Owners of large industrial sites need a sealed oil-immersed distribution transformer that turns a 10 kV cable feed into 400 V. It stands outdoors in a fenced bay with no power for fans or pumps, and nobody comes to dry or top up its oil. The line voltage differs from bay to bay. With the unit dead, one fitter must be able to change its ratio by hand, without opening the tank. An internal fault must give an alarm and then trip the site's breaker (220 V, 0.3 A contacts), and excess pressure must escape by itself.

The maker is a transformer works that will build 200 a year. Its sheet-forming line presses beads only 1 mm deep, and core strips are laid by hand.

| Item | Target or limit |
|---|---|
| Rating | 2000 kVA continuous, 10/0.4 kV, 50 Hz, Dyn11 |
| Ratio | nominal and two steps of 2.5% each way, error ≤ 0.5% |
| Losses | ≤ 2.2 kW idle, ≤ 22.5 kW in all at full load |
| Outside air | −25 to 40 °C |
| Temperature rise | top oil ≤ 60 K, windings ≤ 65 K |
| Short circuit at 400 V | ≤ 65 kA (switchboard's limit), withstood for 2 s |
| 10 kV insulation | 35 kV for 1 min, 75 kV impulse, ≥ 120 mm in air |
| Length × width × height | ≤ 2400 × 1950 × 2050 mm |
| Mass with oil | ≤ 6000 kg |
| Plinth | four M16 anchors on an 820 mm square |
| 10 kV cables | M12 lugs, 500 N pull |
| 400 V busbars | four 18 mm holes on a 60 mm square, neutral 50 mm; 1000 N pull |
| Station earth | M12 lug |

## Design

### What the rating asks of iron and copper

Full load is 2000 kVA / (√3 × 400 V) = 2887 A on the low-voltage (LV) side. Each delta coil on the high-voltage (HV) side carries 2000 kVA / (3 × 10 kV) = 67 A.

With 11 LV turns, a turn gives 231 / 11 = 21.0 V. The limb's stepped section is 59,000 mm², about 57,000 mm² of it steel, so the flux density is 21.0 / (4.44 × 50 × 0.057) = 1.66 T. HV tappings at 452, 464, 476, 488 and 500 turns give the five ratios.

The LV conductor is one foil of 470 × 1.8 mm, at 3.4 A/mm². The HV strip is 7.5 × 3 mm, at 3.0 A/mm². Resistance loss is 3 × 2887² × 0.30 mΩ + 3 × 67² × 0.64 Ω = 16 kW. I allow 20.24 kW for everything, with stray and iron losses.

### Choices that set the shape

| Question | Taken | Rejected |
|---|---|---|
| Where does the swelling oil go? | Thin hollow fins that flex | Rigid tank with a gas cushion. At 0.8 l/K over 110 K the oil grows 88 l. Between −29 and +30 kPa that needs about 430 l of gas, a layer 0.4 m deep over the core. |
| Coil shape | Oblong, with the limbs' centres 395 mm apart | Round coils would be about 466 mm across. The yokes gain 150 kg and about 0.2 kW of iron loss, most of the idle margin, and the unit grows to about 2.32 m. |
| Ratio change | One knob on the cover, one rack for three phases | Links inside need an open tank. Three separate switches need three seals and can be set differently. |

### Fins that cool and breathe

The 94 fins are 900 mm high and 400 mm deep. Their faces give 94 × 2 × 0.9 × 0.4 = 68 m², so they shed 20,240 / 68 = 300 W/m² without fans.

At full load on a 40 °C day I expect 13 kPa in the gas, plus 11 kPa of oil head at the fin's foot. A free face 400 mm deep in 1.5 mm sheet would see 0.024 × 400² / (2 × 1.5²) = 850 MPa. Beads 1 mm deep can't meet across a 6 mm gap, so a flat bar stands halfway into each fin and is spot-welded to both faces. The span falls to 194 mm and the stress to about 200 MPa, against a yield of 235 MPa. At −25 °C the suction at the fin's top is 29 − 3 = 26 kPa, which gives about 220 MPa. That is too close for estimated pressures, which have to be measured on a first tank.

The end walls are wider than the tank. Hollow wings carry their overhang and feed it with oil.

### Holding oblong coils in a short circuit

The gap between LV and HV is 10 mm: 8 mm of oil and a 2 mm barrier. That gives an impedance of about 5.4%, hence 2887 / 0.054 = 54 kA, with a first peak near 135 kA.

The peak presses on the windings with μ₀/2 × (11 × 135 kA / 0.47 m)² = 6.3 MPa. On the HV coil's flat side of 212 × 460 mm that is about 610 kN, and a flat side can't carry it as hoop tension. Neighbouring coils therefore bear on each other through 15 mm barriers. The outer sides bear on two 45 mm plates of S355, tied by four M24 rods. If the rods took it all, each would see 610 / 4 / 353 mm² = 430 MPa, which class 8.8 bears. The plates would then bend at 305 kN × (285 − 53) mm / (510 × 45² / 6) = 410 MPa, past the 335 MPa of S355 this thick. They need a steel such as S690, which isn't in the model yet. The plates weigh about 210 kg, more than the core steel that oblong coils save. The margins in length and idle loss decide for them.

### 2887 A and 10 kV through one cover

- Bars of 80 × 12 mm carry 3.0 A/mm². Packs of 0.3 mm copper foil join them to the bushings, so that heat growth and the cover's bulge don't load the porcelain.
- The cover round the LV stems is a stainless insert, because mild steel round 2887 A would heat up.
- A wooden brace and cleats hold the bars against each other's field.
- HV stems stand 310 mm apart, with over 200 mm of air from their live hardware to earthed steel.

### The ratio knob

Under a screwed cap, the fitter lifts the knob 7 mm and turns it 72° a step. A 20-tooth pinion of module 1.5 then moves the rack 18.8 mm, one contact pin. Sprung copper rings roll from pin to pin, and the leads stay still. At 220 N on the rack the knob needs 220 × 0.015 = 3.3 N m. A pin locks each setting, and the cap can't seat on an unlocked knob.

### Materials and processes at 200 a year

| Pieces | Material | Process and what it asks |
|---|---|---|
| Tank plates, cover, lugs | S235 | Laser-cut flat blanks, welded |
| Fin walls | S235, 1.5 mm | Folded from coil, edges seam-welded |
| Clamps, base channels | S235 | Stock channel, sawn and drilled |
| End plates | S355 in the model; a steel such as S690 is needed | Flame-cut; rod nuts sunk to clear the tank by 8 mm |
| Core | Grain-oriented steel | Strip in seven widths, sheared, stacked by hand |
| Coils | Copper, the HV strip drawn hard; paper | Wound in one piece over duct mats |
| Insulating beams and cleats | Laminated pressboard, densified wood | Sawn, routed |
| Bushings | Porcelain | Turned or pressed, glazed, fired; 5 mm of spigot play for firing scatter |
| LV flags | Brass | Cast, machined, tinned |
| HV claws | Aluminium A356 | Gravity die-cast with draft |
| Tap changer | Phenolic laminate, brass, copper | Milled, turned, hobbed |
| Flat gaskets | NBR | Die- or laser-cut; squeezed 20% |

Bought: gas relay with alarm and trip contacts, 30 kPa relief valve, drain valve, gauge glass, O-rings, springs of disc type, cable lugs and fasteners.

### From bare core to filled tank

1. Weld and paint the tank. Build the cover with its bushings, and the tap changer, aside.
2. Stack the lower yoke and limbs. Lower the coils on, and fit end plates and press beams.
3. Lace the top yoke and clamp it. Fit bars and cleats, stand the tap changer on the yoke, and join the leads.
4. Lower the cover over the tap changer, bolt it to the core's hangers, and connect the bushings.
5. Dry, retighten, lower everything into the tank and bolt down.
6. Fit relay and gauge. Fill in a vacuum chamber through the relief valve's socket, and screw in the valve with the oil at 55 °C, so that the fins work both ways.

### Verdict on each target

| Target | Verdict |
|---|---|
| Rating, Dyn11 | Windings at 3.4 A/mm² or less; to be tested |
| Ratio | Met by turns: worst error 0.11%, against 0.5% allowed, on the lowest tap |
| Ratio by hand | 3.3 N m; to be tested |
| Losses | About 1.9 kW idle and 20.2 kW in all; to be tested |
| Temperature rise | 300 W/m² at the fins; to be tested |
| −25 to 40 °C | About −29 to +13 kPa in the gas; pressure cycling to be tested |
| Short circuit | About 54 kA, below 65 kA. After 2 s the LV copper is at 105 + 2 × 340 / (106,000 / (64² × 2) − 1) = 162 °C, below the 250 °C of IEC 60076-5. The end plates need stronger steel; strength to be tested |
| HV insulation | Air distance met, over 200 mm against 120 mm; voltages to be tested |
| Size | Met: 2148 × 1732 × 1845 mm, 1853 mm with the relief valve open, within 2400 × 1950 × 2050 mm |
| Mass | About 5.1 t by the volumes of pieces and oil, where comparison with a similar unit gives only 4650 kg. Below 6000 kg either way; to be weighed. The lifting hooks miss their need: they are reckoned for 4 × 12.4 kN, or 5060 kg, but a stiff tank on four slings can hang on two. Each hook, with its welds and the frame behind it, must bear 5100 × 9.81 / 2 = 25 kN straight up, and the inward pull of slanting slings on top of it. Before release a stronger hook has to be worked out, whose throat lies outside the cover's edge so that the slings clear it, and a frame that takes the longer lever. The model doesn't have them yet |
| Plinth, lugs, busbars, earth | Met: 18 mm anchor holes on an 820 mm square, M12 stems, 18 mm flag holes on 60 and 50 mm squares, M12 earth bolts |
| Terminal pulls | HV stem at about 160 MPa, with its springs' tension; stems and porcelain to be tested |
| Alarm, trip, relief | Provided; to be tested |

Weak spots, all still open:

- The fins work near yield on the hottest and coldest days. At relief pressure they pass it, so a fault can leave them bent. Either the valve must open below 17 kPa, close above the working 13 kPa, or the buyer must agree that a fault may cost the tank; he has yet to be asked.
- Varnish bonds the three shells of each HV coil, and may let go with age. I estimate about 100 MPa in the strip while it holds, and 230 MPa at the coil's short ends if it lets go. Half-hard strip, with a proof stress of 170 MPa, would then yield. As the 230 is an estimate, the strip needs 230 / 0.9 = 256 MPa, and is drawn hard to a proof stress of at least 260 MPa. That costs up to 2% in the HV coils' resistance, which the 0.64 Ω takes in. A short-circuit type test must settle the strength, though a new coil can't vouch for aged varnish. A trial must also show that the folded tap loops don't crack and that brazing the leads doesn't soften the turns behind them.
- A tank opened with cold oil loses its pressure balance. If it must be shut cold, it is first filled to the gauge's filling mark and shut; only then is 0.8 l pumped out at the drain for each kelvin below 55 °C. Plates at filler and drain must say so, and have still to be drawn.

design.py (build123d, millimetres) builds the pieces and their assembly, and ends with product, the parts list, where each made piece names the folder of its shop programs. Its other words: bodies: what moves as one, the first standing still; joins: how the copies of a body hold; joints: a tree, each at 0 in the pose drawn; after: joints that move first; holds_by: the pair that keeps a setting, or hand, or load; stops: copies that meet at the end of a range; couples: gears, screws, belts and cables; followers: pushed along until they touch; springs: their two ends; order: each copy with the way it comes from, and how far; show: about six seconds of the product at work; comes_out: pulls right out; yearly: how many are made in a year; spec: the ratings, loads, sizes and flows of such a product; tools: tool points with their payload; harnesses: wires and cables with their ends, holds and runs, cut to length; fills: oil, gas, sand, potting or vacuum in a vessel, not drawn. Part 1 of 6:

FILE: design.py
"""Sealed oil-immersed distribution transformer, 2000 kVA, 10/0.4 kV, Dyn11, with an off-circuit tap changer."""

import math
from types import SimpleNamespace as Sizes

from build123d import *


# Ratings
KVA, HV_VOLTS, LV_VOLTS, HERTZ = 2000, 10000, 400, 50
LV_TURNS, HV_TURNS = 11, 500  # ducts part them into shells of 3, 4 and 4, and of 168, 168 and 164
LAYER_TURNS, TAP_TURNS, BREAK_TURNS = 56, 12, 4  # a full HV layer, a tap step of 2.5%, and the gap in the middle of the outermost layer
TURN_VOLTS = LV_VOLTS / math.sqrt(3) / LV_TURNS
LV_AMPS, HV_COIL_AMPS = 1000 * KVA / (math.sqrt(3) * LV_VOLTS), 1000 * KVA / (3 * HV_VOLTS)
LEAD_AMPS, RELAY_AMPS = round(HV_COIL_AMPS / 0.95), 0.3  # a coil at full load on its lowest tap, and a contact of the gas relay

# Tank. Sizes named _X and _Y count from the middle, sizes named _Z from the ground.
TANK_X, TANK_Y = 666, 430
BASE_H, BASE_W, CHANNEL_T, BASE_L, BASE_X = 120, 53, 7, 1140, 383
BASE_GAUGE, ANCHOR_D = 820, 18  # plinth face: four M16 anchors on the standard 820 gauge
HAUL_X, HAUL_Y, HAUL_D = 416, 530, 14
FLOOR_T, PLATE_T = 8, 8  # floor and frames bear the relief pressure
FLOOR_Z = BASE_H + FLOOR_T
BAND_H, BAND_TOP_Z = 108, 1180
OPENING_H = BAND_TOP_Z - BASE_H - 2 * BAND_H
STRIP_W, STRIP_X = 60, 578  # corner strips between the frames
VENT_D, VENT_UP = 16, 32  # holes that vent and drain the wings
RIM_X, RIM_Y, RIM_Z, RIM_T = 708, 480, 1172, 10
STOP_D, LONG_STOP_L, END_STOP_L = 8, 1372, 900
BOLT_PITCH_X, BOLT_PITCH_Y, BOLTS_X, BOLTS_Y = 137, 152, 11, 7
GUSSET_T, GUSSET_X, GUSSET_Y = 8, 220, 215
GUSSET_TOP, GUSSET_OUT, GUSSET_KNEE, GUSSET_H = 38, 56, 37, 97
HOOK_T, HOOK_X, HOOK_OUT, HOOK_DROP, HOOK_ROOT, HOOK_THROAT, HOOK_BACK = 15, 504, 90, 48, 20, 40, 24

# Corrugated walls, and the hollow wings that carry the overhang of the end walls
FIN_SHEET, FIN_GAP, FIN_DEPTH, FIN_H, FIN_RIM, FIN_FOLD_R, FIN_Z = 1.5, 6, 400, 900, 3, 3, 650
FIN_W = FIN_GAP + 2 * FIN_SHEET
WALL_H = FIN_H + 2 * FIN_RIM
BEAD_L, BEAD_W, BEAD_DEPTH, BEAD_FLANK = 450, 70, 1, 80  # the spot welder sets one face of each fin down onto its stay
PINCH_W, PINCH_DEPTH, SEAM_W = 26, 1, 2.5  # the corrugator's jaws draw the faces in only so far beside the edge seams
STAY_L, STAY_W, STAY_R, STAY_RELIEF_L = 760, 12, 2, BEAD_L + 2  # the corrugator presses no beads that meet, so a bar ties each fin's faces
STAY_HOLE_D, STAY_HOLES = 5, [(0, -240), (0, 240)]  # for the screws that hold it on the mill
LONG_WALL = Sizes(count=20, pitch=56, end=30, rod=1196, inner_rod=170)
END_WALL = Sizes(count=27, pitch=60, end=47.5, rod=1590, inner_rod=200)
FIN_ROD_D = 8
WING_W, WING_FLANGE, WING_T, WING_H, WING_Y = 63, 40, 5, 940, 866  # stock channel, whose heels are drawn sharp
WING_X = TANK_X - WING_W / 2
WING_PLATE_T, WING_PLATE_W = 5, 418  # thick enough for the relief pressure

# Plates on the front fins
RATING_W, RATING_H, RATING_T, RATING_X, RATING_Z, RATING_EDGE = 180, 130, 1, -28, 894, 8
BACKING_EDGE, BACKING_T = 1, 5
SIGN_R, SIGN_CUT, SIGN_T, SIGN_HOLE_R, SIGN_HOLE_D, SIGN_X, SIGN_Z = 128, 16, 3, 102, 5, 402, 870

# Drain, low at the rear, and an earth boss in each base channel
PIPE_D, PIPE_T, PIPE_L, DRAIN_Z = 33.7, 3.2, 330, 150
G1_D, G1_PITCH, G1_L = 33.25, 2.309, 16  # ISO 228 G1
VALVE_L, VALVE_D, VALVE_AF, VALVE_BORE, BALL_D, LEVER_L = 84, 52, 41, 25, 42, 100
VALVE_Y = TANK_Y - PLATE_T + PIPE_L - G1_L + VALVE_L / 2
PLUG_HEAD, PLUG_SEAL_T = 10, 2
EARTH_D, EARTH_L, EARTH_Y = 30, 20, 480

# Cover
COVER_X, COVER_Y, COVER_T = 716, 488, 10
COVER_Z = RIM_Z + RIM_T + STOP_D
TOP_Z = COVER_Z + COVER_T
SQUEEZED = 0.8  # flat gaskets are drawn free, and sit at this share of their thickness
LUG_X, LUG_Y, LUG_W, LUG_T, LUG_EYE_D, LUG_EYE_H = 585, 203, 72, 12, 40, 47
INSERT_L, INSERT_W, INSERT_X, INSERT_R = 860, 180, 90, 20  # non-magnetic plate round the LV stems
BOND_OUT, BOND_R = 34, 2  # the strap that earths the cover to the rim, from its bolt to its back
POCKET_XS, POCKET_Y = (-538, -410), -330
POCKET_BOSS_D, POCKET_BOSS_H, POCKET_THREAD, POCKET_PITCH, POCKET_THREAD_L = 54, 12, 27, 2, 16  # thermometer thread M27 x 2
POCKET_NECK_D, POCKET_NECK_L, POCKET_D, POCKET_BORE, POCKET_L, POCKET_FLOOR, POCKET_TAPPED, POCKET_CORE_L = 36, 20, 22, 14, 120, 7, 19, 25
NIPPLE_D, NIPPLE_FLANGE, NIPPLE_AF, NIPPLE_H, NIPPLE_THREAD, NIPPLE_PITCH, NIPPLE_THREAD_L = 48, 10, 36, 24, 24, 1.5, 16
POCKET_CAP_D, POCKET_CAP_H, POCKET_CAP_TAPPED, POCKET_CAP_CORE_L = 32, 27, 19, 23

# Oil level column, sight glass and relief valve
COLUMN_X, COLUMN_W, COLUMN_T, COLUMN_R, COLUMN_H, COLUMN_HOLE_D = -527, 150, 4, 8, 512, 120
LID_W, LID_T = 176, 6
GAS_COLLAR_D, GAS_COLLAR_T, GAS_COLLAR_L = 133, 4, 25
SOCKET_D, SOCKET_H, SOCKET_THREAD, SOCKET_SEAL_T = 72, 20, 42, 4  # filler thread M42 x 2
SOCKET_Z = TOP_Z + COLUMN_H + LID_T
RELIEF_Z = SOCKET_Z + SOCKET_H + SOCKET_SEAL_T * SQUEEZED
RELIEF = Sizes(spigot=16, bore=30, seat=9, skirt_d=88, skirt=23, hood_d=70, hood=78, top=86, knob_d=40, knob=18, lift=8)
SIGHT_Z, SIGHT_CENTRES = 1520, 160
STUB_D, STUB_L = 34, 32
FRAME_L, FRAME_W, FRAME_H, FRAME_BACK, FRAME_R = 248, 80, 26, 6, 4
GLASS_L, GLASS_W, SCALE_L, SCALE_W = 206, 50, 143, 28
GLASS_T, GLASS_HOLE_D, GLASS_PAD_T, GLASS_PAD_W, SCALE_T, FRAME_HOLE_D = 12, 17, 4, 4, 1, 16
LEVEL_TICKS, LEVEL_PITCH, LEVEL_TICK_L, TICK_W, TICK_DEPTH = 3, 40, 16, 0.3, 0.3  # lowest, filling and highest level
BANJO_L, BANJO_SHANK_D, BANJO_AF, BANJO_HEAD, BANJO_BORE, BANJO_PORT_D, BANJO_SEAL_T = 42, 15, 24, 7, 5, 3, 2
BANJO_PORT = (BANJO_SEAL_T + GLASS_PAD_T / 2) * SQUEEZED + GLASS_T
BANJO_SHANK = (2 * BANJO_SEAL_T + GLASS_PAD_T) * SQUEEZED + GLASS_T + FRAME_BACK
GUARD_T, GUARD_H, GUARD_LAP, GUARD_R, GUARD_Z = 1, 156, 18, 45, 1530

# Gas relay; its heights count from the underside of its foot
RELAY_X, RELAY_PAD_D, RELAY_PAD_T, RELAY_CIRCLE = 575, 130, 24, 105
RELAY_BORE, RELAY_RECESS_D, RELAY_GASKET_BORE, RELAY_GASKET_T, RELAY_TAPPED, RELAY_DRILLED = 50, 80, 59, 5, 14, 17
RELAY_Z = TOP_Z + RELAY_PAD_T
RELAY = Sizes(foot=12, neck_d=64, neck=40, body_d=132, belly=79, flange_d=166, flange=144, lid=157, deck=171,
              window=102, window_out=85, ring_d=90, glass_d=64, screw_circle=77, box=(90, 110, 46), box_x=35, box_wall=3, box_top=6, cock_x=-65)
RELAY_SCREW = Sizes(length=12, head_d=7, head=4, key=3, sunk=5, edge=5, deck_r=72, deck_angle=120)
FLOAT = Sizes(d=46, h=28, drop=45, tube_d=10, collar=3)  # a magnet float on a tube with two reed switches
TERMINALS = Sizes(x=45, ys=(-30, -10, 10, 30), w=20, l=84, h=10, stud_d=5, stud=18, af=8, nut=4, ring=1, wires=(60, 50, 50, 60))
RELAY_EARTH = Sizes(x=15, y=40, d=12, h=6)  # a boss in the terminal box for the station's earth core

# LV bushings 1/3150 (hole 90, stem M48 x 3) and 1/1250 (hole 56, stem M30 x 2); heights count from the cover's top
LV_Y, LV_PITCH, NEUTRAL_X = -275, 250, 450
SEAT_T, BUSHING_GASKET_T, SKIRT_GAP, STEM_WASHER_T = 6, 6, 2, 3
SEAL_CORNER = 1.4  # in cords: the sides of the corner in which a cap squeezes its O-ring against stem and porcelain
INNER_PAD_T, INNER_RING_H = 3, 25
SPIGOT_L, SPIGOT_PLAY, STEM_GAP = 2, 5, 2  # they leave room for porcelain that strays 3% in firing
PHASE = Sizes(stem=48, pitch=3, hole=90, skirt_d=152, neck_d=106, neck=55, shed_d=148, shed=68, body=88,
              cap_d=108, cap_h=39, cap_gasket=5, cord=8, washer_d=80, inner_d=130, tail=105, slot=35, palm_w=80, palm_z=1012, flex_r=24,
              clamp=162, barrel_d=68, barrel_h=90, ear_w=28, ear_out=65, bolt=12, bolt_out=46, bolt_pitch=44,
              flag_w=112, flag_h=118, flag_t=14, flag_up=95, holes=60)
NEUTRAL = Sizes(stem=30, pitch=2, hole=56, skirt_d=114, neck_d=78, neck=45, shed_d=118, shed=58, body=76,
                cap_d=66, cap_h=37, cap_gasket=2, cord=6, washer_d=52, inner_d=90, tail=90, slot=30, palm_w=60, palm_z=1027, flex_r=12,
                clamp=142, barrel_d=46, barrel_h=66, ear_w=22, ear_out=50, bolt=10, bolt_out=34, bolt_pitch=32,
                flag_w=94, flag_h=95, flag_t=10, flag_up=72, holes=50)
FLAG_HOLE_D, FLAG_SLIT, FLAG_NECK, FLAG_BLEND, EAR_R, EAR_FOOT_R = 18, 3, 22, 4, 12, 20
CAP_FLUTES, CAP_FLUTE_D, CAP_FLUTE_DEPTH = 10, 50, 2

# HV bushings 12/250 (hole 74, stem M12), each under three claws on a circle of 160, where the standard has four on 123
HV_Y, HV_PITCH = 290, 310
HV = Sizes(stem=12, hole=74, tail=90, flange_d=120, flange=32, foot_d=76, body_d=82, shed_d=144, sheds=(98, 150, 200),
           top_d=48, body=229, cap_d=70, cap_h=33, cap_pad=1, cord=6, stem_top=312, stem_tail=132, circle=160, stud=60, seat_d=206)
HV_BORE, HV_THROAT_L, TAIL_PAD_T = 20, 25, 2  # the bore is wide under its throat, so that a bowed porcelain takes the stem
STEM_KEY = Sizes(d=4, l=30, up=7, slot_w=5.5, slot_l=34, slot_h=14)  # a cross pin in a slot of the porcelain keeps the stem from turning
TAIL_WASHER_D, TAIL_WASHER_T = 37, 3  # ISO 7093 M12
DISC = Sizes(outside=28, bore=12.2, t=1.5, fitted=1.7)  # DIN 2093, 2.25 high when free; a pair presses with 3 kN cold and 2 kN hot
CLAW_T, CLAW_NOSE, CLAW_NOSE_W, CLAW_HEEL, CLAW_HEEL_W, CLAW_HEEL_T = 16, 34, 50, 20, 32, 38
CLAW_CROWN, CLAW_FALL, CLAW_ARCH = 26, 6, 12
CLAW_SLOT, CLAW_TOE, CLAW_LIFT, CLAW_DRAFT = 16, 10, 3, 2
CABLE_LUG = Sizes(t=2.5, w=24, hole=13, out=40, barrel_d=10, bore=7, barrel=22, crimp=18)  # 25 mm2; two lie back to back on each stem

# Core: seven widths of strip fill a rectangle with round corners
LIMB_PITCH, WINDOW_H, LAMINATION_T = 395, 534, 0.27
PACKETS = ((200, 113), (190, 124), (175, 135), (155, 144), (135, 150), (110, 154), (80, 157))  # strip width, half depth
CORE_W, CORE_Y = PACKETS[0][0], PACKETS[-1][1]
JOINT_LAP, BOOKS = 8, 15  # long and short strips lap at the mitres, two at a time; they are drawn as thick books
LIMB_BAND_W, LIMB_BAND_T, LIMB_BAND_ZS = 25, 0.5, (-210, -70, 70, 210)
FOOT_L, FOOT_W, FOOT_T, FOOT_PAD_T = 600, 80, 10, 3
LOCATOR_D, LOCATOR_H, LOCATOR_Y, LOCATOR_HOLE_D = 24, 35, 255, 34
CUSHION_T, CUSHION_H = 12, 10  # free, and under the weight of core and coils
CUSHION_L, CUSHION_Y = 60, 140  # from under the yoke's widest packet to under the clamp's web
FOOT_Z = FLOOR_Z + CUSHION_H
LOWER_YOKE_Z = FOOT_Z + FOOT_T + FOOT_PAD_T + CORE_W / 2
UPPER_YOKE_Z = LOWER_YOKE_Z + WINDOW_H + CORE_W
COIL_Z = (LOWER_YOKE_Z + UPPER_YOKE_Z) / 2

# Clamps, tie rods and hangers
CLAMP_L, CLAMP_PAD_T, CLAMP_PAD_L, CLAMP_PAD_H = 1300, 3, 890, 80
CLAMP_Y = CORE_Y + CLAMP_PAD_T
LOWER_CLAMP = Sizes(h=180, w=68, z=238)
UPPER_CLAMP = Sizes(h=120, w=53, z=1005)
CLAMP_TOP_Z = UPPER_CLAMP.z + UPPER_CLAMP.h / 2
RIB_T, RIB_IN, RIB_SNIPE, RIB_LAND, RIB_PLAY = 8, 40, 10, 6, 0.2
YOKE_STUD_X, YOKE_STUD_PITCH, YOKE_STUD_L = 520, 50, 400
YOKE_BAND_W, YOKE_BAND_T, BAND_GROOVE_W, BAND_GROOVE_H, BAND_GROOVE_Y = 40, 2, 44, 3, 147
BAND_RUNOUT_H, BAND_RUNOUT_Y = 18, 238
TIE_Y, TIE_L, TIE_TOP_Z, SLEEVE_D, SLEEVE_PLAY = 190, 700, 980, 22, 5
BEAM_Y, BEAM_T, SUPPORT_T, TONGUE_PLAY = 305, 25, 30, 1
NOTCH_W, NOTCH_Y, NOTCH_R = 84, 234, 10
SPACER = Sizes(l=90, w=30, t=15, r=110, x=57, nose=15)  # r counts from the centres of the core's corners; the front blocks follow the coil's nose
HANGER_X, HANGER_W, HANGER_H, HANGER_T, HANGER_BOLT_Z, HANGER_LEAD = 575, 80, 100, 10, 1130, 5
SHIM_H, SHIM_T, SHIMS = 50, 1.5, 2  # from none to four fill the gap between a hanger and its tab, as the yoke stacks thick or thin
HANGER_GAP = SHIMS * SHIM_T
BRIDGE_X, BRIDGE_L, BRIDGE_W, BRIDGE_H = 470, 440, 40, 50
BRIDGE_ARCH = UPPER_YOKE_Z + CORE_W / 2 - CLAMP_TOP_Z
STRAP_W, STRAP_T = 30, 1
CORE_STRAP = Sizes(t=0.5, x=65, y=PACKETS[-2][1], drop=105, out=51)  # it goes in behind the outermost packet

# Coils: inner and outer radius of each layer about the centres of the core's corners
CORNER_X, CORNER_Y = 40, 94
COIL_H, LV_H, HV_H, FOIL_T, STRIP_H, STRIP_T = 490, 470, 460, 1.8, 7.5, 3  # the HV strip is drawn hard, to a proof stress of at least 260 MPa
COIL_FOOT_Z, COIL_TOP_Z = COIL_Z - COIL_H / 2, COIL_Z + COIL_H / 2
SUPPORT_Z, BEAM_Z = COIL_FOOT_Z - SPACER.t, COIL_TOP_Z + SPACER.t  # the faces that bear on the spacer blocks
TONGUE_T = (WINDOW_H - COIL_H) / 2 - SPACER.t
CORE_TUBE = (66.5, 68)
LV_INNER, LV_MIDDLE, LV_OUTER = (68, 74.5), (78.5, 87.5), (91.5, 100.5)
MAIN_BARRIER = (104.5, 106.5)
HV_INNER, HV_MIDDLE, HV_OUTER = (110.5, 121), (125, 135.5), (139.5, 150)
TURN_PITCH, TAIL_L = HV_H / LAYER_TURNS, 20  # at each tap and at the finish the strip is brought out by so much
EDGE_STRIP_H, END_RING_H = (COIL_H - LV_H) / 2, (COIL_H - HV_H) / 2
DUCT = LV_MIDDLE[0] - LV_INNER[1]  # oil rises between the shells, and on both sides of the barrier
STICK_W, STICK_PITCH, MAT_PAPER_T, CROSSOVER_W = 8, 24, 0.3, 40
BARRIER_W, BARRIER_T = 340, LIMB_PITCH - 2 * (CORNER_X + HV_OUTER[1])
END_BLOCK_W, END_BLOCK_T, END_BLOCK_X = 320, 20, LIMB_PITCH + CORNER_X + HV_OUTER[1]
SIDE_PACKING_W, SIDE_PACKING_T = 186, CORNER_X + CORE_TUBE[0] - CORE_W / 2 - LIMB_BAND_T
END_PACKING_W, END_PACKING_T = 78, CORNER_Y + CORE_TUBE[0] - CORE_Y - LIMB_BAND_T
END_PACKING_L = 550  # it backs the start bar up to its knee

# Two end plates and four rods of class 8.8 press the coils' flat sides together with 300 kN, against a short circuit
END_PLATE = Sizes(w=650, h=510, t=45, foot=460, tip=220, r=20, well_d=56, well=30, hole=18, tapped=28, drilled=34)
END_PLATE_X, END_PLATE_Z = END_BLOCK_X + END_BLOCK_T, SUPPORT_Z + END_PLATE.h / 2
SIDE_ROD_L, SIDE_ROD_SPAN, SIDE_ROD_PITCH, SIDE_SLEEVE_D = 2 * (END_PLATE_X + END_PLATE.t), 570, 130, 31  # the rear rods pass between the taps

# LV bars, 80 x 12 copper with standard bar ends (holes 13.5, 20 and 60 from the end, 40 across)
BAR_W, BAR_T, BAR_HOLE_D, BAR_HOLES, BRAZE_GAP = 80, 12, 13.5, 40, 0.2
START_Y, FINISH_Y = -CORNER_Y - LV_INNER[0] - BAR_T / 2, -CORNER_Y - LV_OUTER[1] - 1.5 * BAR_T
STAR_Y, STAR_Z = -240, 966
START_CRANK = Sizes(out=START_Y - STAR_Y - BAR_T, knee_z=929, top_z=STAR_Z + BAR_W / 2)
FINISH_Z, NEUTRAL_LINK_Z = BEAM_Z + BEAM_T, 945  # the undersides of the legs that point forward
FINISH_DROP, NEUTRAL_LINK_Y, NEUTRAL_LINK_RISE = FINISH_Z - COIL_Z + LV_H / 2, STAR_Y - BAR_T, STAR_Z + BAR_W / 2 - NEUTRAL_LINK_Z
FLEX_FOIL_T = 0.3
OUTER_FLEX_Z, MIDDLE_FLEX_Z, NEUTRAL_FLEX_Z = FINISH_Z, FINISH_Z + BAR_T, NEUTRAL_LINK_Z + BAR_T
LAP_Y = LV_Y - 1.5 * BAR_T - PHASE.flex_r - BAR_W / 2
LINK_X = (LIMB_PITCH + LV_PITCH) / 2

# The brace and cleats that hold the LV bars in a short circuit
BRACE_L, BRACE_H, BRACE_BACK_Y, BRACE_BAY_Y, BRACE_ARM_W, BRACE_PLAY = 1070, 40, -235, -274, 60, 0.4
BRACE_BOLT_OUT, BRACE_BOLT_Y = 510, 283
BRACE_LEDGE = STAR_Z - BAR_W / 2 - FINISH_Z
STAR_CLEAT = Sizes(xs=(-335, -110, 110, 335), back=-162, front=-258, head=40, lip=20)
RISER = Sizes(back=-263, h=30, z=996, end=40, strap=15, pinch=0.5, screw_out=20, pilot=26)
RISER_Y = LV_Y - 1.5 * BAR_T  # the front of the flexibles

# HV leads: papered flexible copper of 25 mm2 in a sleeve of crepe paper, bent round a former of three diameters' radius
LEAD_D, LEAD_R, LEAD_PITCH = 9.4, 36, 16
FAN_ANGLES, FAN_PITCH = (90, 60, 60), 11.5  # over the yoke each phase's tap leads turn aside by that angle, side by side
DROP_Y, DROP_Z, KNEE_Z = 246, 1020, 935  # they go down midway between clamp and stems, and then out to the lead cleat
LINE_SIDES, LINE_OUT, HOOK_ARM = (1, -1, -1), 170, 100  # where a line lead rises beside its limb, and how far a delta lead bows out behind its stem
LINE_Y, LINE_Z, LINE_HOLE_D = CORNER_Y + sum(HV_INNER) / 2, FINISH_Z + LEAD_D / 2, 16
DELTA_XS, DELTA_UP, DELTA_STEP_ZS = (-HV_PITCH, LIMB_PITCH - HV_PITCH, HV_PITCH), round(END_RING_H + TURN_PITCH / 2), (520, 620)
DELTA_Z = COIL_FOOT_Z + DELTA_UP  # level with the last turn

# Cleats: each lead is laid into a notch, where a strap squeezes its paper. Bolts and nuts among the leads are of glass-epoxy
NOTCH_PLAY, LEAD_PINCH = 0.2, 0.4
LEAD_NOTCH_W, LEAD_NOTCH_H = LEAD_D + NOTCH_PLAY, LEAD_D - LEAD_PINCH
CLEAT_L, CLEAT_W, CLEAT_H, CLEAT_T, CLEAT_STRAP_T, CLEAT_HOLE_D, CLEAT_SINK_D = 1050, 36, 30, 23, 15, 5.5, 10
CLEAT_Y, CLEAT_Z, MIDDLE_CLEAT_Z = BEAM_Y + CLEAT_T - LEAD_NOTCH_H / 2, BEAM_Z + BEAM_T / 2, 700
CLEAT_BOLT_OUT, HEAD_SLOT_W, HEAD_SLOT_H = 60, 13.4, 7  # a slot keeps each bolt's head from turning
CLEAT_NUT = Sizes(h=16, flange_d=20, flange=3)
POST_X, POST_FOOT_Z, POST_TOP_Z, POST_PLAY = 495, 308, 926, 1
POST_SCREW = Sizes(d=4.8, length=60, head_d=9.1, head=4, outside=15, bore=5.3, washer=1.2)
CLEAT_SCREW_XS, PILOT_D, PILOT_DEPTH = (-POST_X, -195, 195, POST_X), 3.5, 40
TAP_CLEAT_L, TAP_CLEAT_H, TAP_CLEAT_ARCH, TAP_CLEAT_BOLT_XS, TAP_GROUP_PITCH, TAP_STRAP_L = 890, 71.5, 12, (-270, 270), 365, 156
DELTA_CLEAT_W, DELTA_CLEAT_H, DELTA_SCREW_XS = 56, 68.5, (-13, 13)
DELTA_YS = (CLEAT_Y, CLEAT_Y + CLEAT_W)
LINE_CLEAT = Sizes(l=76, w=30, h=25, bolts=42, along=125)  # it stands on the press beam, so far along the lead from the coil's start

# Tap changer head; heights count from the cover's top
TAP_X, TAP_CAP_D, TAP_CAP_H, TAP_CAP_R, TAP_CAP_FLUTES, FLUTE_D, FLUTE_DEPTH, FLUTE_UP = 190, 70, 75, 6, 12, 20, 1, 21
TAP_CAP_THREAD, TAP_PITCH, TAP_CAP_TAPPED, TAP_CAP_CROWN, TAP_CAP_BORE, TAP_CAP_PLAY = 64, 2, 18, 4, 25, 1
TAP_STEP, TAP_POSITIONS = 72, 5
TAP_TURN = TAP_STEP * (TAP_POSITIONS - 1) / 2
GLAND = Sizes(thread=42, flat=19.5, flange_d=82, flange=10, shoulder_d=48, seal_d=60, seal=3, neck_d=38.5, threaded=20, top=28)
RING_NUT_H, RING_NUT_FLANGE, SPANNER_R, SPANNER_D, SPANNER_DEPTH = 17, 3, 26, 4, 6
LOCK_SCREW = Sizes(l=16, dog_d=3.5, dog=2.5, key=2.5, socket=3, hole_d=4, hole=3)  # ISO 4028 M5
SHAFT = Sizes(d=12, play=0.06, collar_d=20, collar=4, square=12, square_play=0.06, end_d=15, top=63, tail=62, tapped=14, drilled=18, pin_d=4)
SHAFT_SEAL = Sizes(bore=8.5, cord=2, groove=2.7, zs=(0, 12))
KNOB = Sizes(d=54, disc=10, grip_w=26, grip_l=50, h=28, well_d=19, lift=7)
INDEX = Sizes(r=15, d=5, press=0.04, l=24, out=11.5, point=2.5, tip_d=2)  # its point finds a hole from 5 degrees off
INDEX_HOLE_D, INDEX_HOLE_DEPTH, INDEX_GROOVE_W, INDEX_GROOVE_DEPTH = INDEX.d + 0.1, INDEX.out + 1, INDEX.d + 0.3, INDEX.out - KNOB.lift + 1
KNOB_WASHER_D, KNOB_WASHER_T = 22, 2  # ISO 7094 M6
DIAL_D, DIAL_T, DIAL_TICK_R, DIAL_TICK_L = 60, 1, 26, 6
GLAND_SEAT = -COVER_T - GLAND.seal * SQUEEZED
GLAND_FOOT = GLAND_SEAT - GLAND.flange
TAP_CAP_ROOM = GLAND.top + KNOB.h + TAP_CAP_PLAY - RING_NUT_FLANGE

# Tap changer under the cover
MODULE, PINION_TEETH, PRESSURE_ANGLE, BACKLASH = 1.5, 20, 20, 0.2
PINION_R = MODULE * PINION_TEETH / 2
PINION_W, PINION_HUB_D, PINION_HUB, PINION_THRUST = 12, 24, 11, 4.4
PIN_PITCH = PINION_R * math.radians(TAP_STEP)
PIN_D, PIN_NOSE, PIN_TAIL, PIN_Z, PIN_PRESS, PIN_HEAD_D, PIN_TAPPED, PIN_DRILLED = 10, 34, 26, 1117, 0.08, 12, 14, 17
TAP_LUG = Sizes(t=3, w=14, hole=6.4, out=15, barrel_d=10, bore=7, drop=26)  # 25 mm2
TAP_PHASE_PITCH = 240
TAP_BAR_X, TAP_BAR_Y = TAP_X - TAP_PHASE_PITCH / 2, -18
TAP_BAR_L, TAP_BAR_W, TAP_BAR_H, TAP_BAR_NOTCH, TAP_BAR_PLAY, TAP_BOLTS = 620, 20, 24, 2, 0.2, 22
CARRIER_L, CARRIER_WALL, CARRIER_OUT, CARRIER_TOP, CARRIER_SCREWS, SLIDE_PLAY = 58, 6, 48, 45, 46, 0.3
CARRIER_R, CARRIER_TAPPED, CARRIER_DRILLED, TUNNEL_OUT, TUNNEL_H, WELL_RELIEF_D, WELL_DEPTH = 9, 12, 15, 40, 14, 9, 39
RACK_W, RACK_T, RACK_GAPS, RACK_SEAT = 45, 10, 23, 7
RACK_Z = PIN_Z + CARRIER_TOP
CONTACT_D, CONTACT_W, CONTACT_OUT, CONTACT_FLOAT = 30, 7, 24, 1  # a pair of rings floats so far each way, and centres itself between two pins
FORK_W, FORK_ROCK = 2 * CONTACT_W + SLIDE_PLAY, 0.8  # the fork rocks in its well, so that both rings press alike
CONTACT_UP = math.sqrt(((CONTACT_D + PIN_D) / 2) ** 2 - (PIN_PITCH / 2) ** 2)
AXLE_D, AXLE_L, AXLE_PLAY = 5, 22, 0.1
PLUNGER = Sizes(l=32, w=AXLE_L, foot=-7, fork=15.5, seat=18, top=22, seat_d=14.5)  # heights count from the axle
CONTACT_SPRING = Sizes(outer=14, wire=1.6, coils=4.5, free=26.5, fitted=CARRIER_TOP + RACK_SEAT - CONTACT_UP - PLUNGER.seat)
KNOB_SPRING = Sizes(outer=18, wire=1.4, coils=4, free=36, fitted=SHAFT.top - GLAND.top - KNOB.disc)
TAP_HANGER = Sizes(w=58, back=35, t=16, foot=-8, arm=31, lip=4, bolts=44, bolt_y=26, tapped=23, drilled=26, bearing_d=12.1, bearing=13)  # heights from the pins
TAP_HANGER_TOP, TAP_HANGER_FACE = TOP_Z + GLAND_FOOT - PIN_Z, TAP_BAR_Y + TAP_BAR_W / 2 - TAP_BAR_NOTCH

# ISO fasteners by thread: pitch, across flats, head, nut, washer (bore, outside, thickness), clearance hole
METRIC = {
    4: Sizes(d=4, pitch=0.7, hole=4.5),
    5: Sizes(d=5, pitch=0.8),
    6: Sizes(d=6, pitch=1, af=10, head=4, nut=5.2, bore=6.4, outside=12, washer=1.6, hole=6.6),
    8: Sizes(d=8, pitch=1.25, af=13, head=5.3, nut=6.8, bore=8.4, outside=16, washer=1.6, hole=9),
    10: Sizes(d=10, pitch=1.5, af=16, head=6.4, nut=8.4, bore=10.5, outside=20, washer=2, hole=11),
    12: Sizes(d=12, pitch=1.75, af=18, head=7.5, nut=10.8, bore=13, outside=24, washer=2.5, hole=14),
    16: Sizes(d=16, pitch=2, af=24, head=10, nut=14.8, thin_nut=8, bore=17, outside=30, washer=3, hole=18),
    24: Sizes(d=24, pitch=3, af=36, nut=21.5, bore=25, outside=44, washer=4, hole=26),
    30: Sizes(af=46, nut=15),
    48: Sizes(af=75, nut=24),
}
M4, M5, M6, M8, M10, M12, M16, M24 = (METRIC[d] for d in (4, 5, 6, 8, 10, 12, 16, 24))
# Conical spring washers DIN 6796, which keep the screws in the tank tight against the core's hum and the wood's shrinking
CONICAL = {d: Sizes(bore=bore, outside=outside, t=t)
           for d, bore, outside, t in ((4, 4.3, 9, 1), (6, 6.4, 14, 1.5), (8, 8.4, 18, 2), (10, 10.5, 23, 2.5), (12, 13, 29, 3), (16, 17, 39, 4))}

EDGE, CENTRE_D = 0.5, 4  # chamfers and centre holes of turned pieces

# Patterns
BOLT_X, BOLT_Y = BOLT_PITCH_X * (BOLTS_X - 1) / 2, BOLT_PITCH_Y * (BOLTS_Y - 1) / 2
COVER_BOLTS = [(i * BOLT_PITCH_X - BOLT_X, j * BOLT_PITCH_Y - BOLT_Y) for j in range(BOLTS_Y) for i in range(BOLTS_X)
               if i in (0, BOLTS_X - 1) or j in (0, BOLTS_Y - 1)]
BOND_BOLT = (0, BOLT_Y)
PLAIN_BOLTS = [bolt for bolt in COVER_BOLTS if bolt != BOND_BOLT]
LIMB_XS, LV_XS, HV_XS = ([-pitch, 0, pitch] for pitch in (LIMB_PITCH, LV_PITCH, HV_PITCH))
TIE_XS = [k * LIMB_PITCH / 2 for k in (-3, -1, 1, 3)]
RIB_XS = [x - math.copysign(RIB_IN, x) for x in TIE_XS]
YOKE_BAND_XS = RIB_XS[1:3]
END_BOLT_XS = [side * (END_PLATE_X + END_PLATE.t / 2) for side in (-1, 1)]
BRACE_BOLT_XS = sorted(side * x for side in (-1, 1) for x in (LV_PITCH / 2, LINK_X, BRACE_BOLT_OUT))
RISERS = [*[(x, PHASE.palm_w) for x in LV_XS], (NEUTRAL_X, NEUTRAL.palm_w)]  # place and width of each flexible
RISER_ENDS = (LV_XS[0] - PHASE.palm_w / 2 - RISER.end, NEUTRAL_X + NEUTRAL.palm_w / 2 + RISER.end)
RISER_SCREW_XS = [x + side * (width / 2 + RISER.screw_out) for x, width in RISERS for side in (-1, 1)]
POST_XS, DELTA_CLEAT_XS = [-POST_X, POST_X], TIE_XS[1:3]
DELTA_PILOT_XS = [x + screw for x in DELTA_CLEAT_XS for screw in DELTA_SCREW_XS]
CARRIER_XS = [-TAP_PHASE_PITCH, 0, TAP_PHASE_PITCH]
TAP_ROW = [k - TAP_POSITIONS / 2 for k in range(TAP_POSITIONS + 1)]
PIN_XS = [x + k * PIN_PITCH for x in CARRIER_XS for k in TAP_ROW]
LEAD_XS = [x + k * LEAD_PITCH for x in LIMB_XS for k in TAP_ROW]
TAP_GROUP_XS = [-TAP_GROUP_PITCH, 0, TAP_GROUP_PITCH]
TAP_LEAD_XS = [x + k * LEAD_PITCH for x in TAP_GROUP_XS for k in TAP_ROW]
CLEAT_BOLT_XS, TAP_STRAP_BOLT_XS = ([x + side * CLEAT_BOLT_OUT for x in xs for side in (-1, 1)] for xs in (LIMB_XS, TAP_GROUP_XS))
TAP_ZS = [COIL_Z + (-1) ** k * (BREAK_TURNS / 2 + k // 2 * TAP_TURNS) * TURN_PITCH for k in range(len(TAP_ROW))]  # above and below the gap in turn
LONG_LEAD_XS = [x for x, z in zip(LEAD_XS, TAP_ZS * 3) if z < MIDDLE_CLEAT_Z]
LEVEL_MARKS = [Pos(0, (k - (LEVEL_TICKS - 1) / 2) * LEVEL_PITCH) for k in range(LEVEL_TICKS)]
TAP_MARKS = [Rot(0, 0, k * TAP_STEP - TAP_TURN - 90) * Pos(DIAL_TICK_R, 0) for k in range(TAP_POSITIONS)]

STANDING = (Align.CENTER, Align.CENTER, Align.MIN)
HANGING = (Align.CENTER, Align.CENTER, Align.MAX)
FROM_FOOT = (Align.CENTER, Align.MIN)


# Shared sketches and plain shapes

def outline(corners, plane=Plane.XY):
    """A face through corners (u, v), or (u, v, radius) where one is rounded."""
    turn = sum(a[0] * b[1] - b[0] * a[1] for a, b in zip(corners, [*corners[1:], corners[0]]))
    with BuildSketch(plane) as sketch:
        Polygon(*[c[:2] for c in (corners if turn > 0 else corners[::-1])], align=None)
        for u, v, radius in (c for c in corners if len(c) == 3):
            fillet(sketch.vertices().sort_by_distance((u, v, 0))[0], radius)
    return sketch.sketch


def all_round(quarter):
    """The corners of the first quadrant, mirrored into the other three."""
    half = quarter + [(-x, y, *radius) for x, y, *radius in quarter[::-1]]
    return half + [(-x, -y, *radius) for x, y, *radius in half]


def half_section(corners):
    """The section (radius, height) of a piece that is round about Z."""
    return outline(corners, Plane.XZ)


def drill_point(d, angle=140):
    return d / 2 * math.tan(math.radians(90 - angle / 2))


def relief_of(d, pitch):
    """Root radius and width of the groove in which an outside thread ends."""
    return d / 2 - 0.75 * pitch, 1.5 * pitch


def threaded_end(d, pitch, tip, shoulder):
    """The corners of an outside thread, from its chamfered tip to the relief at its shoulder."""
    (root, width), way = relief_of(d, pitch), math.copysign(1, shoulder - tip)
    return [(root, tip), (d / 2, tip + way * (d / 2 - root)), (d / 2, shoulder - way * width), (root, shoulder - way * width), (root, shoulder)]


def channel_section(back, flange, wall, plane=Plane.XY):
    """A channel with its back on the first axis and its flanges along the second."""
    with BuildSketch(plane) as sketch:
        Rectangle(back, flange, align=FROM_FOOT)
        with Locations((0, wall)):
            Rectangle(back - 2 * wall, flange, align=FROM_FOOT, mode=Mode.SUBTRACT)
    return sketch.sketch


def facing_rear(x, y, z):
    return Plane((x, y, z), z_dir=(0, 1, 0))


def square_of(pitch_u, pitch_v, u=0, v=0):
    return [(u + i * pitch_u / 2, v + j * pitch_v / 2) for j in (-1, 1) for i in (-1, 1)]


def plate(length, width, thickness, holes=(), hole_d=0, radius=0):
    with BuildPart() as piece:
        with BuildSketch() as blank:
            Rectangle(length, width)
            if radius:
                fillet(blank.vertices(), radius)
            if holes:
                with Locations(*holes):
                    Circle(hole_d / 2, mode=Mode.SUBTRACT)
        extrude(amount=thickness)
    return piece.part


def ring(outside, bore, height):
    with BuildPart() as piece:
        with BuildSketch():
            Circle(outside / 2)
            Circle(bore / 2, mode=Mode.SUBTRACT)
        extrude(amount=height)
    return piece.part


def boss(outside, thread, height):
    """A tapped ring to be welded on; its outer edges are broken."""
    with BuildPart() as piece:
        Cylinder(outside / 2, height, align=STANDING)
        chamfer(piece.edges().filter_by(GeomType.CIRCLE), EDGE)
        Hole(thread / 2)
    return piece.part


def stem_bar(d, pitch, tail, top):
    """A bushing's stem, chamfered for its threads, with a centre hole in each end."""
    root, centre = relief_of(d, pitch)[0], CENTRE_D / 2
    lead, sunk = d / 2 - root, drill_point(CENTRE_D, 60)
    with BuildPart() as piece:
        revolve(half_section([(0, sunk - tail), (centre, -tail), (root, -tail), (d / 2, lead - tail),
                              (d / 2, top - lead), (root, top), (centre, top), (0, top - sunk)]), Axis.Z)
    return piece.part


def rod(diameter, length):
    with BuildPart() as piece:
        Cylinder(diameter / 2, length)
    return piece.part


def hexagon(across_flats, height):
    """A hexagon on z = 0 with its corners turned off at both ends."""
    flat, corner, bevel = across_flats / 2 - 0.01, across_flats * 0.58, across_flats * 0.06
    with BuildPart() as piece:
        with BuildSketch():
            RegularPolygon(across_flats / 2, 6, major_radius=False)
        extrude(amount=height)
        revolve(half_section([(0, 0), (flat, 0), (corner, bevel), (corner, height - bevel), (flat, height), (0, height)]), Axis.Z, mode=Mode.INTERSECT)
    return piece.part


# Standard parts

def make_bolt(d, length):
    with BuildPart() as bolt:
        add(hexagon(METRIC[d].af, METRIC[d].head))
        Cylinder(d / 2, length, align=HANGING)
    return bolt.part


def make_nut(d):
    with BuildPart() as nut:
        add(hexagon(METRIC[d].af, METRIC[d].nut))
        Hole(d / 2)
    return nut.part


def make_lock_nut(d):
    with BuildPart() as nut:
        add(hexagon(METRIC[d].af, METRIC[d].thin_nut))
        Hole(d / 2)
    return nut.part


def make_cleat_nut():
    with BuildPart() as nut:
        add(hexagon(M8.af, CLEAT_NUT.h))
        Cylinder(CLEAT_NUT.flange_d / 2, CLEAT_NUT.flange, align=STANDING)
        Hole(M8.d / 2)
    return nut.part


def make_washer(d):
    return ring(METRIC[d].outside, METRIC[d].bore, METRIC[d].washer)


def make_spring_washer(d):
    """Drawn as it sits, pressed flat."""
    return ring(CONICAL[d].outside, CONICAL[d].bore, CONICAL[d].t)


def make_stud(d, length):
    with BuildPart() as stud:
        Cylinder(d / 2, length, align=HANGING)
    return stud.part


def make_pan_screw(d, length):
    head_d, head_h = {4: (8, 3.1), 5: (9.5, 3.7)}[d]
    with BuildPart() as screw:
        revolve(half_section([(0, -length), (d / 2, -length), (d / 2, 0), (head_d / 2, 0), (head_d / 2, head_h, head_h / 2), (0, head_h)]), Axis.Z)
        with BuildSketch(Plane.XY.offset(head_h)):
            Rectangle(d, d / 4)
            Rectangle(d / 4, d)
        extrude(amount=-head_h / 2, mode=Mode.SUBTRACT)
    return screw.part


def make_wood_screw(d, length):
    with BuildPart() as screw:
        revolve(half_section([(0, -length), (d / 2, d - length), (d / 2, -d / 2), (d, 0), (0, 0)]), Axis.Z)
    return screw.part


def make_lock_screw():
    """A set screw that stands on its shoulder; the dog point is below z = 0."""
    s = LOCK_SCREW
    with BuildPart() as screw:
        Cylinder(M5.d / 2, s.l - s.dog, align=STANDING)
        Cylinder(s.dog_d / 2, s.dog, align=HANGING)
        with BuildSketch(Plane.XY.offset(s.l - s.dog)):
            RegularPolygon(s.key / 2, 6, major_radius=False)
        extrude(amount=-s.socket, mode=Mode.SUBTRACT)
    return screw.part


def make_grooved_pin(d, length):
    """The ridges beside its grooves are drawn as a band of their mean height"""
    with BuildPart() as pin:
        Cylinder(d / 2, length, align=STANDING)
        chamfer(pin.edges().filter_by(GeomType.CIRCLE), d / 10)
        with Locations((0, 0, length - 1)):
            Cylinder(d / 2 + 0.015, length - 2, align=HANGING)
    return pin.part


def make_parallel_pin(d, length):
    with BuildPart() as pin:
        Cylinder(d / 2, length, align=STANDING)
        chamfer(pin.edges().filter_by(GeomType.CIRCLE), d / 10)
    return pin.part


def make_disc_spring():
    """Drawn as it sits, on its outer edge."""
    bore, outside = DISC.bore / 2, DISC.outside / 2
    with BuildPart() as disc:
        revolve(half_section([(outside, 0), (outside, DISC.t), (bore, DISC.fitted), (bore, DISC.fitted - DISC.t)]), Axis.Z)
    return disc.part


def make_o_ring(bore, cord):
    with BuildPart() as seal:
        Torus((bore + cord) / 2, cord / 2)
    return seal.part


def make_spring(spring):
    """A coil spring, drawn as a tube of its fitted length"""
    return ring(spring.outer, spring.outer - 2 * spring.wire, spring.fitted)


# Tank

def make_base_channel():
    with BuildPart() as channel:
        extrude(channel_section(BASE_H, BASE_W, CHANNEL_T, Plane.ZX), BASE_L / 2, both=True)
        with BuildSketch(Plane.XY.offset(-BASE_H / 2)):
            with Locations(*[(BASE_GAUGE / 2 - BASE_X, side * BASE_GAUGE / 2) for side in (-1, 1)]):
                Circle(ANCHOR_D / 2)
            with Locations(*[(HAUL_X - BASE_X, side * HAUL_Y) for side in (-1, 1)]):
                Circle(HAUL_D / 2)
        extrude(amount=CHANNEL_T, mode=Mode.SUBTRACT)
    return channel.part


def make_floor():
    return plate(2 * (TANK_X - PLATE_T), 2 * (TANK_Y - PLATE_T), FLOOR_T)


def make_locator():
    with BuildPart() as pin:
        Cylinder(LOCATOR_D / 2, LOCATOR_H, align=STANDING)
        chamfer(pin.edges().sort_by(Axis.Z)[-1], LOCATOR_D / 3)
        chamfer(pin.edges().sort_by(Axis.Z)[0], 4)  # for the weld, which is dressed flush
    return pin.part


def make_long_band():
    return plate(2 * TANK_X, BAND_H, PLATE_T, [(x, VENT_UP - BAND_H / 2) for x in (-WING_X, WING_X)], VENT_D)

def make_drain_band():
    with BuildPart() as band:
        add(make_long_band())
        with Locations((0, BASE_H + BAND_H / 2 - DRAIN_Z)):
            Hole((PIPE_D + 0.3) / 2)
    return band.part


def make_end_band():
    return plate(2 * (TANK_Y - PLATE_T), BAND_H, PLATE_T)


def make_corner_strip():
    return plate(STRIP_W, OPENING_H, PLATE_T)


def make_long_rim():
    holes = [(x, (RIM_Y + TANK_Y) / 2 - BOLT_Y) for x, y in COVER_BOLTS if y == BOLT_Y]
    return plate(2 * RIM_X, RIM_Y - TANK_Y, RIM_T, holes, M12.hole)


def make_end_rim():
    holes = [(y, (RIM_X + TANK_X) / 2 - BOLT_X) for x, y in COVER_BOLTS if x == BOLT_X and abs(y) < BOLT_Y]
    return plate(2 * TANK_Y, RIM_X - TANK_X, RIM_T, holes, M12.hole)


def make_long_stop_bar():
    return rod(STOP_D, LONG_STOP_L)


def make_end_stop_bar():
    return rod(STOP_D, END_STOP_L)


def root_edge():
    """The edge of a gusset or hook that lies on the upper frame and steps over the corrugated sheet."""
    step = FIN_Z + WALL_H / 2 + 5 - RIM_Z
    return [(2 * FIN_SHEET, -GUSSET_H), (2 * FIN_SHEET, step), (0, step), (0, 0)]


def make_gusset():
    with BuildPart() as gusset:
        extrude(outline([*root_edge(), (GUSSET_TOP, 0), (GUSSET_OUT, -GUSSET_KNEE), (GUSSET_OUT, -GUSSET_H)]), GUSSET_T / 2, both=True)
    return gusset.part


def make_lifting_hook():
    tip, bend = HOOK_ROOT + HOOK_THROAT, HOOK_THROAT / 2 - 1
    with BuildPart() as hook:
        extrude(outline([*root_edge(), (HOOK_OUT, 0, 10), (HOOK_OUT, -HOOK_DROP, 4), (tip, -HOOK_DROP, 4), (tip, -HOOK_BACK, bend),
                         (HOOK_ROOT, -HOOK_BACK, bend), (HOOK_ROOT, -GUSSET_H)]), HOOK_T / 2, both=True)
    return hook.part


def mitre(length, way=1):
    return Plane((0, 0, way * length), z_dir=(0, 1, way))


def make_wing_post():
    with BuildPart() as post:
        extrude(channel_section(WING_W, WING_FLANGE, WING_T), WING_H / 2, both=True)
        for way in (-1, 1):
            split(bisect_by=mitre(WING_H / 2, way), keep=Keep.BOTTOM)
    return post.part


def make_wing_rail():
    with BuildPart() as rail:
        extrude(channel_section(WING_W, WING_FLANGE, WING_T), WING_Y - TANK_Y)
        split(bisect_by=mitre(WING_Y - TANK_Y), keep=Keep.BOTTOM)
    return rail.part


def make_wing_plate():
    return plate(WING_PLATE_W, WALL_H, WING_PLATE_T)


def fin(inset):
    """One fin, with its bead toward +x; with an inset of one sheet, the oil inside it."""
    face, edge = FIN_W / 2 - inset, FIN_H / 2
    flank = [(face, edge - PINCH_W), (face - PINCH_DEPTH, edge - 2 * SEAM_W), (face, edge - SEAM_W), (face, edge)]
    with BuildPart() as fold:
        Box(2 * face, FIN_DEPTH - inset, FIN_H - 2 * inset, align=(Align.CENTER, Align.MIN, Align.CENTER))
        fillet(fold.edges().filter_by(Axis.Z).group_by(Axis.Y)[-1], FIN_FOLD_R - inset)
        extrude(outline(all_round(flank), Plane.XZ), -FIN_DEPTH, mode=Mode.INTERSECT)
        with BuildSketch(Plane((face, FIN_DEPTH / 2, 0), (0, 0, 1), (-1, 0, 0))):
            SlotOverall(BEAD_L, BEAD_W)
        extrude(amount=BEAD_DEPTH, taper=BEAD_FLANK, mode=Mode.SUBTRACT)
    return fold.part


def fin_places(wall):
    """Each fin has its bead toward the nearer end of the wall."""
    xs = [(k - (wall.count - 1) / 2) * wall.pitch for k in range(wall.count)]
    return [Pos(x, 0) * Rot(0, 180 * (x < 0), 0) for x in xs]


def corrugated_wall(wall):
    outside, inside = fin(0), fin(FIN_SHEET)
    with BuildPart() as panel:
        Box((wall.count - 1) * wall.pitch + FIN_W + 2 * wall.end, FIN_SHEET, WALL_H, align=(Align.CENTER, Align.MIN, Align.CENTER))
        with Locations(*fin_places(wall)):
            add(outside)
            add(inside, mode=Mode.SUBTRACT)
    return panel.part


def make_long_wall():
    return corrugated_wall(LONG_WALL)


def make_end_wall():
    return corrugated_wall(END_WALL)


def make_fin_stay():
    """Round-edged flat, relieved for the bead, so that it lies on both faces of the fin from end to end. It slides in on a gauge blade,
    and both faces are spot-welded to it. They still swell beside it, and so take up the oil's expansion."""
    with BuildPart() as stay:
        with BuildSketch(Plane.XZ):
            RectangleRounded(STAY_W, FIN_GAP, STAY_R, align=FROM_FOOT)
        extrude(amount=STAY_L / 2, both=True)
        Box(STAY_W, STAY_RELIEF_L, BEAD_DEPTH, align=STANDING, mode=Mode.SUBTRACT)
        with Locations(*STAY_HOLES):
            Hole(STAY_HOLE_D / 2)
    return stay.part


def make_long_fin_rod():
    return rod(FIN_ROD_D, LONG_WALL.rod)


def make_end_fin_rod():
    return rod(FIN_ROD_D, END_WALL.rod)


def rating_holes():
    return square_of(RATING_W - 2 * RATING_EDGE, RATING_H - 2 * RATING_EDGE)


def make_backing_plate():
    return plate(RATING_W + 2 * BACKING_EDGE, RATING_H + 2 * BACKING_EDGE, BACKING_T, rating_holes(), 5, radius=4)


def make_rating_plate():
    return plate(RATING_W, RATING_H, RATING_T, rating_holes(), 5.5, radius=3)


def make_sign_plate():
    with BuildPart() as sign:
        with BuildSketch() as blank:
            RegularPolygon(SIGN_R, 3, rotation=90)
            chamfer(blank.vertices(), SIGN_CUT)
            with PolarLocations(SIGN_HOLE_R, 3, 90):
                Circle(SIGN_HOLE_D / 2, mode=Mode.SUBTRACT)
        extrude(amount=SIGN_T)
    return sign.part


def make_earth_boss():
    return boss(EARTH_D, M12.d, EARTH_L)


def make_drain_pipe():
    bore, crest, shoulder = PIPE_D / 2 - PIPE_T, G1_D / 2, PIPE_L - G1_L - 4 * G1_PITCH
    with BuildPart() as pipe:
        revolve(half_section([(bore, 0), (PIPE_D / 2, 0), (PIPE_D / 2, shoulder - 1), (crest, shoulder),
                              (crest, PIPE_L - 1.5), (crest - 1.5, PIPE_L), (bore, PIPE_L)]), Axis.Z)
    return pipe.part


def make_drain_valve():
    with BuildPart() as body:
        Cylinder(VALVE_D / 2, VALVE_L - 2 * G1_L, rotation=(0, 0, 180))
        chamfer(body.edges().filter_by(GeomType.CIRCLE), 1.5)
        with Locations((0, 0, -VALVE_L / 2)):
            add(hexagon(VALVE_AF, VALVE_L))
        with Locations((0, 0, -VALVE_L / 2), (0, 0, VALVE_L / 2)):
            Cylinder(G1_D / 2, 2 * (G1_L + 2), mode=Mode.SUBTRACT)
        with Locations(Plane.YZ):
            Cylinder(11, VALVE_D / 2 + 10, align=STANDING)
            Cylinder(5.05, VALVE_D, align=STANDING, mode=Mode.SUBTRACT)
        Hole(VALVE_BORE / 2)
        Sphere(BALL_D / 2 + 0.1, rotation=(0, 0, 180), mode=Mode.SUBTRACT)
    return body.part


def make_drain_lever():
    with BuildPart() as lever:
        Sphere(BALL_D / 2, rotation=(90, 0, 180))
        with Locations(Plane.YZ):
            Cylinder(5, VALVE_D / 2 + 18, align=STANDING)
        with Locations(Plane.XZ):
            Hole(VALVE_BORE / 2)
        with BuildSketch(Plane.YZ.offset(VALVE_D / 2 + 10.1)):
            SlotCenterPoint((-LEVER_L / 2, 0), (0, 0), 20)
        extrude(amount=4)
    return lever.part


def make_drain_plug():
    with BuildPart() as plug:
        add(hexagon(VALVE_AF, PLUG_HEAD))
        Cylinder(G1_D / 2, G1_L - 2, align=HANGING)
    return plug.part


def make_plug_seal():
    return ring(VALVE_AF, G1_D + 0.25, PLUG_SEAL_T)


# Cover and what is welded to it

def make_cover_gasket():
    with BuildPart() as gasket:
        with BuildSketch():
            RectangleRounded(2 * (RIM_X - STOP_D - 2), 2 * (RIM_Y - STOP_D - 2), 5)
            Rectangle(2 * TANK_X, 2 * TANK_Y, mode=Mode.SUBTRACT)
            with Locations(*COVER_BOLTS):
                Circle(M12.bore / 2, mode=Mode.SUBTRACT)
        extrude(amount=STOP_D / SQUEEZED)
    return gasket.part


def gland_hole():
    """It fits over the tap changer's gland, and its flat keys it."""
    with BuildSketch() as sketch:
        Circle(GLAND.thread / 2 + 0.25)
        with Locations((0, GLAND.flat + 0.25)):
            Rectangle(GLAND.thread, GLAND.thread, align=FROM_FOOT, mode=Mode.SUBTRACT)
    return sketch.sketch


def lock_screws():
    return [(0, side * SPANNER_R) for side in (-1, 1)]


def make_cover():
    tap_hole = gland_hole()
    holes = [(COVER_BOLTS, M12.hole), ([(x, HV_Y) for x in HV_XS], HV.hole), ([(x, POCKET_Y) for x in POCKET_XS], POCKET_NECK_D + 1),
             ([(COLUMN_X, 0)], COLUMN_HOLE_D), ([(RELAY_X, 0)], RELAY_BORE)]
    with BuildPart() as cover:
        with BuildSketch():
            RectangleRounded(2 * COVER_X, 2 * COVER_Y, 3)
            for places, diameter in holes:
                with Locations(*places):
                    Circle(diameter / 2, mode=Mode.SUBTRACT)
            with Locations((INSERT_X, LV_Y)):
                RectangleRounded(INSERT_L + 0.4, INSERT_W + 0.4, INSERT_R + 0.2, mode=Mode.SUBTRACT)
            with Locations((TAP_X, 0)):
                add(tap_hole, mode=Mode.SUBTRACT)
        extrude(amount=COVER_T)
        # Blind holes for the gland nut's lock screws
        with Locations((TAP_X, 0, COVER_T)), Locations(*lock_screws()):
            Hole(LOCK_SCREW.hole_d / 2, LOCK_SCREW.hole)
    return cover.part


def make_cover_insert():
    with BuildPart() as insert:
        add(plate(INSERT_L, INSERT_W, COVER_T, [(x - INSERT_X, 0) for x in LV_XS], PHASE.hole, INSERT_R))
        with Locations((NEUTRAL_X - INSERT_X, 0)):
            Hole(NEUTRAL.hole / 2)
    return insert.part


def make_bond_strap():
    """It reaches round the edges of cover and rim, and one bolt draws its legs onto their bare faces."""
    tip, back, foot, outer = -STRAP_W / 2, BOND_OUT + STRAP_T, RIM_Z - TOP_Z, BOND_R + STRAP_T
    with BuildPart() as strap:
        extrude(outline([(tip, STRAP_T), (back, STRAP_T, outer), (back, foot - STRAP_T, outer), (tip, foot - STRAP_T),
                         (tip, foot), (BOND_OUT, foot, BOND_R), (BOND_OUT, 0, BOND_R), (tip, 0)], Plane.YZ), STRAP_W / 2, both=True)
        Hole(M12.hole / 2)
    return strap.part
